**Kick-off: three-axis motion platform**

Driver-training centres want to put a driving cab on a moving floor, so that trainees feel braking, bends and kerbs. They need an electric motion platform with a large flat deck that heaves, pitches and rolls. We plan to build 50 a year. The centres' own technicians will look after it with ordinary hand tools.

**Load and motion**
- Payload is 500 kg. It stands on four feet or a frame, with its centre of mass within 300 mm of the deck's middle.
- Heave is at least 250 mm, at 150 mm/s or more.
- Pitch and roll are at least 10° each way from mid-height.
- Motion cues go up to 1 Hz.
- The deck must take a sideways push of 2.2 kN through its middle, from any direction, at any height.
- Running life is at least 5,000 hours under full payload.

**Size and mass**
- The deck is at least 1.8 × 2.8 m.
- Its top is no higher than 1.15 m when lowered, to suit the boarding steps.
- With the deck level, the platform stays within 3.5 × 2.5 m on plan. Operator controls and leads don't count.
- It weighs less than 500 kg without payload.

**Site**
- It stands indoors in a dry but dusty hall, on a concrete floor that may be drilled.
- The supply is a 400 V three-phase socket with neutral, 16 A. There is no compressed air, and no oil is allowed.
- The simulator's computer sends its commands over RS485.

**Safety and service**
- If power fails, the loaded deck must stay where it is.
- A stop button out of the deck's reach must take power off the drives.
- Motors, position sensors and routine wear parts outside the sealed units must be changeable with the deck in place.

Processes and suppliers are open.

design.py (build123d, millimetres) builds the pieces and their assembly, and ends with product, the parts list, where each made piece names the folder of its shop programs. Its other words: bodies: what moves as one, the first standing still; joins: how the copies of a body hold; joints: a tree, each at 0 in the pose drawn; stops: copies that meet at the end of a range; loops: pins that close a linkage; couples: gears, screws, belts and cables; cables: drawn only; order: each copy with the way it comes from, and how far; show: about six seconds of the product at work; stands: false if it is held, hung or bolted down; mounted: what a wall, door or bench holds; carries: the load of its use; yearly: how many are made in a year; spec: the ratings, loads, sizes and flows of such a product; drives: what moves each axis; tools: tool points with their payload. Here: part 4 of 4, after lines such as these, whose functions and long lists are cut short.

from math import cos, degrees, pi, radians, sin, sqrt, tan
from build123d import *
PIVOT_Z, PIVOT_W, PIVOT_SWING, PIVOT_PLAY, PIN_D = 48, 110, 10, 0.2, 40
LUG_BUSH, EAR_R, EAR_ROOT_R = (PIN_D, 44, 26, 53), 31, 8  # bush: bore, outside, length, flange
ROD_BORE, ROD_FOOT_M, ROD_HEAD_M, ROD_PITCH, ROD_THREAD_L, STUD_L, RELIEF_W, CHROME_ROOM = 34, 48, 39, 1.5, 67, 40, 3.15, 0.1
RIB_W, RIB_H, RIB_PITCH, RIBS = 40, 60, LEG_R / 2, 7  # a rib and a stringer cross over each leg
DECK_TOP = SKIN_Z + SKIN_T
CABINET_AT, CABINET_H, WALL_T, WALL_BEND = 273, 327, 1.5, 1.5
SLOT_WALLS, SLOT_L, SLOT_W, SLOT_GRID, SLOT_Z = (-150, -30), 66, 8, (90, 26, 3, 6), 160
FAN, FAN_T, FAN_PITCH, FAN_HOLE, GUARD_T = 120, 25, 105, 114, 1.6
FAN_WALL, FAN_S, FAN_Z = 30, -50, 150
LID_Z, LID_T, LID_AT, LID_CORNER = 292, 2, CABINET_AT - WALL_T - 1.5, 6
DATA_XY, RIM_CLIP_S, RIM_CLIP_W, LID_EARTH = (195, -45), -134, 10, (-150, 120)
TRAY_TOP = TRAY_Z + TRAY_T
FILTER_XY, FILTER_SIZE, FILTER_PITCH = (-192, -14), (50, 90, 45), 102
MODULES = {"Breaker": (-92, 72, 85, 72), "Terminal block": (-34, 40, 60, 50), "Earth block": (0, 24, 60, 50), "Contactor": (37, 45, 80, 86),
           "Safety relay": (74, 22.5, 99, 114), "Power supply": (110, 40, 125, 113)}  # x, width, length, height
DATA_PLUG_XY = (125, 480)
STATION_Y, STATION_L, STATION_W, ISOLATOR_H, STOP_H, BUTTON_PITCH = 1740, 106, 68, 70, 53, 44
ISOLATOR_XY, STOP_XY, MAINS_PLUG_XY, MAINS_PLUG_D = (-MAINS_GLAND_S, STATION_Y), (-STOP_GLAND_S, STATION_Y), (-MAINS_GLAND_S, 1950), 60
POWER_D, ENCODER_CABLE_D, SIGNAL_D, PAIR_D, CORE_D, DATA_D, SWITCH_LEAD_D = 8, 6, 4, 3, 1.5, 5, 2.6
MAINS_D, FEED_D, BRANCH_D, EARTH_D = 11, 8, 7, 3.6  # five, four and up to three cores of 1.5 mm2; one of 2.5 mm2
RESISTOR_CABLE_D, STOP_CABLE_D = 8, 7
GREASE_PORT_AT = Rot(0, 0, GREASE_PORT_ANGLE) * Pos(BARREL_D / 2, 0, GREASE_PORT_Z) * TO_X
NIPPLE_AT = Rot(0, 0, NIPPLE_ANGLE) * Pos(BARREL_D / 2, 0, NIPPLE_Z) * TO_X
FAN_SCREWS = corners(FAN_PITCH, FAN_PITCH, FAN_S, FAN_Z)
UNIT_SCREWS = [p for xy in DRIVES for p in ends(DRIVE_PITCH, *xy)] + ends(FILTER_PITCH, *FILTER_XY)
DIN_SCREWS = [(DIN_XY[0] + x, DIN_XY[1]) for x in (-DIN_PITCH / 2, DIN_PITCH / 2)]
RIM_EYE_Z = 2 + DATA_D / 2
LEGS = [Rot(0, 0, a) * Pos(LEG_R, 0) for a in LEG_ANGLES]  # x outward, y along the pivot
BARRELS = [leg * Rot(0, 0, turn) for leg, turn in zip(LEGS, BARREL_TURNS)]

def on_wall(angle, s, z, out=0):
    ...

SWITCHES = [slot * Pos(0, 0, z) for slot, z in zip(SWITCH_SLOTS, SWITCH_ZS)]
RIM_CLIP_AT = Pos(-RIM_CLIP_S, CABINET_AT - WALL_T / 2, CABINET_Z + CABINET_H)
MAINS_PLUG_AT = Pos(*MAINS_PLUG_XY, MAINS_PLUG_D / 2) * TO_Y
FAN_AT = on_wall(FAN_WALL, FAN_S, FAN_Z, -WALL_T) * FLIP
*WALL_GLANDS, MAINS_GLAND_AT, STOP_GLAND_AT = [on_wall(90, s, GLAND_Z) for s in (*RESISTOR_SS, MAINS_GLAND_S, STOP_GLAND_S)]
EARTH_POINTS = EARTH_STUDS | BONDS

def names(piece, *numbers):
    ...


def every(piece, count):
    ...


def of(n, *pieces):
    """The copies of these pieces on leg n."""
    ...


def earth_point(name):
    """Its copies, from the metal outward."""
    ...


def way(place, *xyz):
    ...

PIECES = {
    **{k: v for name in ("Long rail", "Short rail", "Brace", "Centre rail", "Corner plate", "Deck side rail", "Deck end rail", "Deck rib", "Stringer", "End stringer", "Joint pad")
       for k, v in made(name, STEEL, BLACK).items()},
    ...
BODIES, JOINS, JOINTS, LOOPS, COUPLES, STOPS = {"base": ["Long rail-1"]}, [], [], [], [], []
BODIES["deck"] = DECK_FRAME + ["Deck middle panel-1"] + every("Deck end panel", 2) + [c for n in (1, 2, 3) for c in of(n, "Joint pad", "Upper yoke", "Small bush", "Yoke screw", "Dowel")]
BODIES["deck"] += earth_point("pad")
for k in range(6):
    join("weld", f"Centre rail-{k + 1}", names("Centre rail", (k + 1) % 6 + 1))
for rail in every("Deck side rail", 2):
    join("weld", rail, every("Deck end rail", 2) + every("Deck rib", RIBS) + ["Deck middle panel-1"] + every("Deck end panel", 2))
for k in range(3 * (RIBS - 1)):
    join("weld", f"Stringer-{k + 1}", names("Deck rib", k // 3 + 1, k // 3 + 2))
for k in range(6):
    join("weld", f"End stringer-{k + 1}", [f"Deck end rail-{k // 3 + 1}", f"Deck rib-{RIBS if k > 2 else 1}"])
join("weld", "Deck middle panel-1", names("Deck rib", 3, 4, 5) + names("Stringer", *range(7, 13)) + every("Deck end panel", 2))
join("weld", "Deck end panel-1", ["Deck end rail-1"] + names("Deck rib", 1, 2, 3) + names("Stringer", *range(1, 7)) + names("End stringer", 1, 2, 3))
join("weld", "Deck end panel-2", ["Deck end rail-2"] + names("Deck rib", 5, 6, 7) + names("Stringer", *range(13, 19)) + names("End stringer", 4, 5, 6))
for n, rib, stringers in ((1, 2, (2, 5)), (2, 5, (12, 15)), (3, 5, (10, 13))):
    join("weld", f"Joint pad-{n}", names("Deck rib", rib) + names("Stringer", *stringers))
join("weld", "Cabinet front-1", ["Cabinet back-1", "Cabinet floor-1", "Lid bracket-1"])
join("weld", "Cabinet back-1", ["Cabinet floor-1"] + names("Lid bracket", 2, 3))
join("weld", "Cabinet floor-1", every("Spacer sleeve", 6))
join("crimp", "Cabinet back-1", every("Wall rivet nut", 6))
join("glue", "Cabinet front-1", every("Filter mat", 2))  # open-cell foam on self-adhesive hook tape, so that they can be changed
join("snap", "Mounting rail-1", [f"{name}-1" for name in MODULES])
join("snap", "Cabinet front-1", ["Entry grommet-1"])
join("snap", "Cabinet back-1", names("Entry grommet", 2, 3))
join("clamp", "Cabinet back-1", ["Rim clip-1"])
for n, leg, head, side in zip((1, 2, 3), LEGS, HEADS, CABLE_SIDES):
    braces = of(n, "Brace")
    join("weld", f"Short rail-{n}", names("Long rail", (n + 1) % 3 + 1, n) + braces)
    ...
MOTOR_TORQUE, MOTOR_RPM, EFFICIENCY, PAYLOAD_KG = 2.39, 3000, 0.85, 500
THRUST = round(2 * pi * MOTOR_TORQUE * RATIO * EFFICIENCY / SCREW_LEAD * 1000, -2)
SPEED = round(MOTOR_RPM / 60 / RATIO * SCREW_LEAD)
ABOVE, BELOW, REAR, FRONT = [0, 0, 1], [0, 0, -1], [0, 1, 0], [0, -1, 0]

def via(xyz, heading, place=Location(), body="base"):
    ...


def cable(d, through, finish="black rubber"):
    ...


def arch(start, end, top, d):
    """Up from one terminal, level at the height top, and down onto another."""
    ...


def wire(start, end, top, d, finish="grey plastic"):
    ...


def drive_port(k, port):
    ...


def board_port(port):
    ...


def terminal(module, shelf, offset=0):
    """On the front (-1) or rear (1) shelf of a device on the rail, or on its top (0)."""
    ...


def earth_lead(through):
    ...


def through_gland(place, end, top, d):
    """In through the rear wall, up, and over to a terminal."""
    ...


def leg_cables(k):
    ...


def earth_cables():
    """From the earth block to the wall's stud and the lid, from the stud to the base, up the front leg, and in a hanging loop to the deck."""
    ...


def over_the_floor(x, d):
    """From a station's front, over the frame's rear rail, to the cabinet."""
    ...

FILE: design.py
def cabinet_cables():
    filter_top = lambda y: (FILTER_XY[0], FILTER_XY[1] + y, TRAY_TOP + FILTER_SIZE[2])
    fan_side = on_wall(FAN_WALL, FAN_S + FAN / 2, FAN_Z, -WALL_T - FAN_T / 2)
    spare_turn = [via((197 + 8 * k, y, z), heading) for k, (y, z, heading) in enumerate((  # lets the lid be lifted out
        (-57, 220, ABOVE), (-32, 245, REAR), (-7, 220, BELOW), (-7, 130, BELOW), (-32, 105, FRONT), (-57, 130, ABOVE)))]
    return [
        cable(MAINS_D, [via((0, 0, 0), BELOW, MAINS_PLUG_AT), via((ISOLATOR_XY[0], STATION_Y + STATION_L / 2, 20), FRONT)]),
        cable(MAINS_D, over_the_floor(ISOLATOR_XY[0], MAINS_D) + [via((0, 0, z), BELOW, MAINS_GLAND_AT) for z in (22, -8)]),
        cable(FEED_D, through_gland(MAINS_GLAND_AT * Pos(0, 1.5), terminal("Breaker", 1), 190, FEED_D)[1:], "grey plastic"),
        earth_lead([via((0, -3.7, -8), BELOW, MAINS_GLAND_AT), *arch((-28, 210, 100), terminal("Earth block", 1, -8), 130, EARTH_D)]),
        wire(terminal("Breaker", -1, -28), filter_top(-32), 152, FEED_D),
        wire(filter_top(32), terminal("Terminal block", -1, -10), 175, FEED_D),
        wire(terminal("Terminal block", 1, 10), terminal("Contactor", 1, -6), 176, FEED_D),
        wire(terminal("Terminal block", 1, -14), terminal("Power supply", 1), 226, BRANCH_D),
        wire(terminal("Power supply", -1, 10), board_port("supply"), 178, SIGNAL_D, "blue plastic"),
        wire(terminal("Power supply", -1, -10), terminal("Safety relay", -1, 6), 176, PAIR_D, "blue plastic"),
        wire(terminal("Safety relay", 0, -6), terminal("Terminal block", 1, -3), 196, PAIR_D, "blue plastic"),
        wire(terminal("Terminal block", -1, 12), terminal("Contactor", 0, -12), 170, PAIR_D, "blue plastic"),
        wire(terminal("Safety relay", -1, -6), board_port("stop"), 196, PAIR_D, "blue plastic"),
        cable(STOP_CABLE_D, over_the_floor(STOP_XY[0], STOP_CABLE_D) + through_gland(STOP_GLAND_AT, terminal("Safety relay", 1), 200, STOP_CABLE_D)),
        *[cable(CORE_D, [via(board_port("fan"), ABOVE, shift), via((184, 100, 140), (0.1, 0.9, 0.4), shift), via((28, -20, -6), (0, 1, 0), shift * fan_side),
                         via((0, 0, 0), (-1, 0, 0), fan_side * Pos(0, 0, shift.position.Y))], finish) for shift, finish in ((Pos(-1.2, -1), "red plastic"), (Pos(1.2, 1), "black plastic"))],
        wire(board_port("bus"), drive_port(1, "bus in"), 238, SIGNAL_D, "violet plastic"),
        *[wire(drive_port(a, "bus out"), drive_port(b, "bus in"), 238, SIGNAL_D, "violet plastic") for a, b in ((1, 0), (0, 2))],
        wire(terminal("Safety relay", 0, 6), drive_port(1, "stop in"), 249, STOP_CABLE_D, "orange plastic"),
        *[wire(drive_port(a, "stop out"), drive_port(b, "stop in"), 248, STOP_CABLE_D, "orange plastic") for a, b in ((1, 0), (0, 2))],
        cable(DATA_D, [via(board_port("host"), ABOVE), *spare_turn, via((*DATA_XY, LID_Z - 10), ABOVE), via((*DATA_XY, LID_Z + 24), ABOVE), via((182, 20, 368), (-0.2, 0.95, 0.2)),
                       *[via((0, y, RIM_EYE_Z), REAR, RIM_CLIP_AT) for y in (-6, 6)], via((126, 350, 250), (0, 0.1, -1)), via((*DATA_PLUG_XY, 7.5), REAR)], "light grey plastic"),
    ]


CABLES = [*leg_cables(0), *leg_cables(1), *leg_cables(2), *cabinet_cables(), *earth_cables()]


def put(copies, source=ABOVE, travel=60, **more):
    return {"put": copies, "from": source, "travel": travel, **more}


def lowered(copies, source, travel, drop):
    """Comes down beside its place, then goes in level."""
    return {"put": copies, "path": [[travel * v for v in source], [0, 0, drop]]}


def group(name, steps):
    return {"group": name, "steps": steps}


def first(*copies):
    return {"put": list(copies)}


def earthed(name):
    return [put([copy], way(EARTH_POINTS[name][0], 0, 0, 1), 12) for copy in earth_point(name)]


def pair(copies, one, other, travel):
    return [put(copies[:1], one, travel), put(copies[1:], other, travel)]


def leg_steps(n):
    leg, barrel = LEGS[n - 1], BARRELS[n - 1]
    out, inward, left, right = way(leg, 1, 0, 0), way(leg, -1, 0, 0), way(leg, 0, 1, 0), way(leg, 0, -1, 0)
    keyward, bearings = way(barrel, 1, 0, 0), zip(of(n, "Bearing outer ring"), of(n, "Bearing inner ring"))
    return [
        first(*of(n, "Ball screw", "Ball nut")),
        group(f"piston {n}", [first(*of(n, "Piston")), put(of(n, "Guide key"), keyward, 10), put(of(n, "Guide key screw"), keyward, 20),
                              put(of(n, "Magnet ring"), ABOVE, 10), {"put": of(n, "Guide strip"), "in_place": "wound"}]),
        put([f"@piston {n}"], ABOVE, 420), put(of(n, "Nut screw"), keyward, 10),
        put(of(n, "Tip buffer"), ABOVE, 30), put(of(n, "Tip guide"), ABOVE, 15), put(of(n, "Tip stop"), ABOVE, 10), put(of(n, "Tip screw"), ABOVE, 20), put(of(n, "Rod"), ABOVE, 350),
        group(f"bearings {n}", [first(*of(n, "Bearing housing")), *[put(list(rings), ABOVE, 45) for rings in bearings], put(of(n, "Bearing retainer"), ABOVE, 10),
                                put(of(n, "Retainer screw"), ABOVE, 20), put(of(n, "Buffer ring"), ABOVE, 10)]),
        put([f"@bearings {n}"], BELOW, 100), put(of(n, "Bearing spacer"), BELOW, 50), put(of(n, "Lock nut"), BELOW, 45), put(of(n, "Screw key"), out, 10),
        group(f"barrel {n}", [first(*of(n, "Barrel")), put(of(n, "Grease port screw"), way(barrel * GREASE_PORT_AT, 0, 0, 1), 10)]),
        put([f"@barrel {n}"], ABOVE, 700),
        group(f"cap {n}", [first(*of(n, "Front cap")), put(of(n, "Rod bush"), BELOW, 45), put(of(n, "Wiper"), ABOVE, 12), put(of(n, "Grease nipple"), way(leg * NIPPLE_AT, 0, 0, 1), 10)]),
        put([f"@cap {n}"], ABOVE, 70), put(of(n, "Cap screw"), ABOVE, 30), *earthed("cap") * (n == 1),
        group(f"housing {n}", [first(*of(n, "Belt housing")), *earthed(f"housing {n}"), put(of(n, "Switch distributor", "Breather"), inward, 12),
                               put(of(n, "Distributor screw"), inward, 30)]),
        put([f"@housing {n}"], BELOW, 60), put(of(n, "Barrel screw"), BELOW, 100),
        group(f"drive {n}", [first(*of(n, "Reducer body", "Reducer flange", "Reducer input", "Reducer output")), put(of(n, "Motor plate"), BELOW, 60), put(of(n, "Reducer screw"), BELOW, 25),
                             put(of(n, "Reducer key"), out, 10), put(of(n, "Motor case", "Motor encoder", "Motor rotor"), ABOVE, 35), put(of(n, "Motor screw"), ABOVE, 140)]),
        put([f"@drive {n}"], ABOVE, 60),
        put(of(n, "Tension washer"), ABOVE, 220), put(of(n, "Tension screw"), ABOVE, 245),
        put(of(n, "Screw pulley", "Motor pulley"), BELOW, 50), put(of(n, "Belt"), BELOW, 45),
        put(of(n, "End washer", "Flange washer"), BELOW, 25), put(of(n, "Short pulley screw", "Long pulley screw"), BELOW, 40),
        put(of(n, "Jack screw"), out, 20),  # it tensions the belt; then the four tension screws are tightened
        group(f"foot {n}", [first(*of(n, "Pivot lug")), *pair(of(n, "Pivot bush"), left, right, LUG_BUSH[2])]),
        put([f"@foot {n}"], BELOW, 20), put(of(n, "Foot screw"), BELOW, 50), put(of(n, "Belt cover"), BELOW, 20), put(of(n, "Cover screw"), BELOW, 25),
        group(f"head {n}", [
            first(*of(n, "Lower yoke")), *pair(of(n, "Large bush"), [1, 0, 0], [-1, 0, 0], 14),
            group(f"swivel {n}", [first(*of(n, "Swivel plate")), *pair(of(n, "Swivel bush"), BELOW, ABOVE, 14)]),
            put([f"@swivel {n}"], BELOW, 30), put(of(n, "Swivel washer"), BELOW, 10), put(of(n, "Swivel screw"), BELOW, 30),
            put(of(n, "Rod flange"), BELOW, 20), put(of(n, "Flange screw"), BELOW, 35),
            put(of(n, "Cross block"), ABOVE, 40), put(of(n, "Large pin"), [1, 0, 0], 60)]),
        put([f"@head {n}"], ABOVE, STUD_L + 10),
        *[put([switch], way(barrel * place, 1, 0, 0), 10) for switch, place in zip(of(n, "Position switch"), SWITCHES)],
    ]


ORDER = [
    group("base frame", [first("Long rail-1"), put(names("Short rail", 1, 2)), put(names("Long rail", 2, 3)), put(["Short rail-3"]), put(every("Brace", 6)),
                         put(names("Centre rail", 1, 3, 5)), put(names("Centre rail", 2, 4, 6)), put(every("Corner plate", 3))]),
    first("@base frame"), put(every("Brace rivet nut", 6), ABOVE, 20), *[step for n in (1, 2, 3) for step in earthed(f"plate {n}")],
    group("shell", [first("Cabinet floor-1"), put(every("Spacer sleeve", 6), ABOVE, 10), put(["Cabinet front-1"], ABOVE, 20), put(["Cabinet back-1"], REAR, 200),
                    put(every("Lid bracket", 3), ABOVE, 120), put(every("Lid rivet nut", 3), ABOVE, 100), put(every("Wall rivet nut", 6), REAR, 15)]),
    put(["@shell"]),
    *[put([mat], way(on_wall(a, 0, 0), 0, 0, -1), 30) for mat, a in zip(every("Filter mat", 2), SLOT_WALLS)],
    *[put([f"Entry grommet-{k + 1}"], way(leg, 1, 0, 0), 12) for k, leg in enumerate(LEGS)],
    lowered(["Fan frame-1", "Fan rotor-1"], way(FAN_AT, 0, 0, 1), 40, 250), put(["Fan guard-1"], way(FAN_AT, 0, 0, -1), 10), put(every("Wall screw", 4), way(FAN_AT, 0, 0, -1), 20),
    *[{"put": [nut], "path": [way(FAN_AT, 0, 0, 10), way(FAN_AT, 16 if s > FAN_S else -16, 0, 0), way(FAN_AT, 0, 0, 40), [0, 0, 350]]} for nut, (s, _) in zip(every("Fan nut", 4), FAN_SCREWS)],
    put(every("Wall gland", 3) + ["Mains gland-1", "Stop gland-1"], REAR, 12), lowered(every("Gland nut", 4) + ["Stop gland nut-1"], FRONT, 30, 350),
    put(["Earth screw-1"], REAR, 15), *earthed("wall"), put(every("Braking resistor", 3), REAR, 20), put(every("Resistor screw", 6), REAR, 90),
    *[step for n in (1, 2, 3) for step in earthed(f"resistor {n}")],
    group("electrics", [first("Drive plate-1"), put(every("Servo drive", 3) + ["Mains filter-1", "Mounting rail-1"], ABOVE, 20),
                        put(every("Unit screw", len(UNIT_SCREWS + DIN_SCREWS)), ABOVE, 20), put([f"{name}-1" for name in MODULES], ABOVE, 20),
                        put(every("Standoff", 4), ABOVE, 10), put(["Controller board-1"], ABOVE, 10), put(every("Board screw", 4), ABOVE, 10)]),
    put(["@electrics"], ABOVE, 340), put(every("Cabinet washer", 6), ABOVE, 340), put(every("Cabinet screw", 6), ABOVE, 360),
    put(every("Pivot bracket", 3)), put(every("Bracket screw", 12), ABOVE, 65),
    *[step for n, leg in zip((1, 2, 3), LEGS) for step in (
        group(f"leg {n}", leg_steps(n)), put([f"@leg {n}"], ABOVE, 70), lowered(of(n, "Pivot pin"), way(leg, 0, 1, 0), PIVOT_W + 3, 100),
        lowered(of(n, "Keeper screw"), way(leg, -1, 0, 0), 120, 200),
        put(of(n, "Motor plug"), ABOVE, 20), put(of(n, "Encoder plug", "Encoder plug ring"), ABOVE, 20))],
    {"put": every("Cable tie", 9), "in_place": "tied"},
    group("lid", [first("Cabinet lid-1"), put(every("Knob screw", 2), BELOW, 15), put(every("Lid knob", 2), ABOVE, 12), put(["Lid gland-1"], ABOVE, 10),
                  put(["Lid gland nut-1"], BELOW, 10), put(["Earth screw-2"], ABOVE, 12), *earthed("lid")]),
    put(["@lid"], ABOVE, 100), put(every("Lid screw", 3), ABOVE, 100), put(["Rim clip-1"], ABOVE, 15),
    group("deck", [first("Deck side rail-1"), put(every("Deck end rail", 2)), put(["Deck side rail-2"]), put(every("Deck rib", RIBS), ABOVE, 70),
                   put(every("Stringer", 3 * (RIBS - 1)) + every("End stringer", 6), ABOVE, 70), put(every("Joint pad", 3), BELOW, 20),
                   put(["Deck middle panel-1"], ABOVE, 20), put(every("Deck end panel", 2), ABOVE, 20), *earthed("pad"),
                   *[step for n in (1, 2, 3) for step in (
                       group(f"fork {n}", [first(*of(n, "Upper yoke")), *pair(of(n, "Small bush"), REAR, FRONT, 14), put(of(n, "Dowel"), ABOVE, 12)]),
                       put([f"@fork {n}"], BELOW, 15), put(of(n, "Yoke screw"), BELOW, 70))]]),
    put(["@deck"]),  # onto trestles; until it is pinned, a leg stands upright on a prop under its belt cover, or leans on its stop
    put(every("Small pin", 3), FRONT, 65), put(every("Circlip", 3), REAR, 6),
    put(["Stop station-1", "Stop button-1", "Reset button-1", "Main switch-1", "Main switch handle-1", "Mains plug-1", "Data plug-1"], ABOVE, 20),
]


def pose(seconds, *lengths):
    return {"move": {f"leg {n + 1}": length for n, length in enumerate(lengths)}, "seconds": seconds}


product = {
    "name": "Three-DOF motion platform",
    "yearly": 50,
    "pieces": PIECES,
    "bodies": BODIES,
    "joins": JOINS,
    "joints": JOINTS,
    "loops": LOOPS,
    "couples": COUPLES,
    "stops": STOPS,
    # The motors could give three times their rated torque; the drives are set to twice, which the belt and the reducer bear.
    "drives": [{"joint": f"leg {n}", "by": of(n, "Motor case", "Motor rotor"), "rated": THRUST, "peak": 2 * THRUST, "speed": SPEED, "brake": True} for n in (1, 2, 3)],
    "tools": [{"on": "Deck middle panel-1", "at": [0, 0, DECK_TOP], "payload_kg": PAYLOAD_KG}],
    # The payload stands on four feet or a frame, not on one point of the skin, with its centre within 300 of the deck's middle: a leg then bears 3600 N at most.
    # A brake holds 9400 N, more than its drive can lift, and more than the payload at the deck's end gives a leg.
    "carries": [{"on": ["Deck middle panel-1", *every("Deck end panel", 2)], "newtons": round(PAYLOAD_KG * 9.81)}],
    # The deck overhangs the base, so the corner plates are bolted to the floor, each by the site's four M16 anchors.
    "stands": False,
    "mounted": every("Corner plate", 3),
    # Rails
    #   400 V three-phase and neutral, 16 A, 1.5 mm2: mains plug, main switch, breaker, filter, terminal block, contactor.
    #   230 V from the contactor to servo drives 1 to 3, one on each phase: 6 A rated, 12 A at the set peak. Each gives its motor 5.1 A, 10.2 A at that peak.
    #   230 V, 0.6 A from the terminal block, behind its 3.15 A fuse: the 24 V supply.
    #   24 V, 5 A from the supply: brakes 3 x 0.5 A, the drives' logic 3 x 0.4 A, fan 0.17 A, contactor coil 0.2 A, safety relay 0.1 A, switches and board 0.2 A.
    #   5 V, 0.5 A and 3.3 V: made on the controller board, for its processor and its CAN and RS485 transceivers.
    #   Earth, 2.5 mm2, never switched: mains lead to the earth block, which earths the rail and drive plate; from it a lead to each drive, and on in the motor cable, to each resistor's cage, to the lid and to the wall's stud;
    #   from the stud to the base; from the base across each pivot to its belt housing; from the front housing up to its cap, and across the rod and cross joint to the deck.
    # Loads
    #   Motor n: drive n, by the 8 mm cable (4 x 1 mm2 and a brake pair) and its white in-line plug. Lowering the payload feeds back 310 W, 90 W on average in steady heave, into the drive's resistor outside the cabinet.
    #   Brake n: drive n's own brake output, on in the motor cable; it shuts when that drive loses its torque, or when the safety relay takes its 24 V.
    #   Encoder n: drive n, by the 6 mm screened cable and its in-line plug. The middle switch checks it at each pass: if a belt has jumped, the board stops all three legs.
    #   Lower, middle and upper switch of leg n: each by its own lead to the distributor, then by the 4 mm cable to the board, whose copper passes the two end switches on to drive n's limit inputs.
    #   Ready output of drive n: an input of the board, by the same 4 mm lead as the limits.
    #   Stop and reset buttons: both channels and the reset of the safety relay, by their own lead. The relay drops the contactor, the drives' safe-torque-off loop and the brakes' 24 V, until it is reset.
    #   The orange cable, looped through the drives, carries that loop, the 24 V for logic and brakes, and the drives' alarm contacts, in series with the stop button: one drive's fault stops all.
    #   Thermal switches of the resistors: in series with the contactor's coil, at the terminal block.
    #   Fan: the board's 24 V socket; it blows out at the back, and draws through the two mats. Drives: CANopen from the board, looped through. Host: RS485 by the pale cable, with a TVS array at the board's socket.
    "cables": CABLES,
    "order": ORDER,
    "show": [pose(1, 150, 150, 150), pose(1, 300, 30, 30), pose(1.5, 150, 280, 20), pose(1.5, 10, 270, 270), pose(1.5, 150, 20, 280), pose(1.7, 300, 300, 300), pose(1.8, 0, 0, 0)],
    "spec": {"grams": 425000, "volts": 230, "watts": 2800, "loads": [{"on": "Deck middle panel-1", "newtons": 2200, "way": [1, 0, 0], "at": [0, 0, DECK_TOP]}]},
}
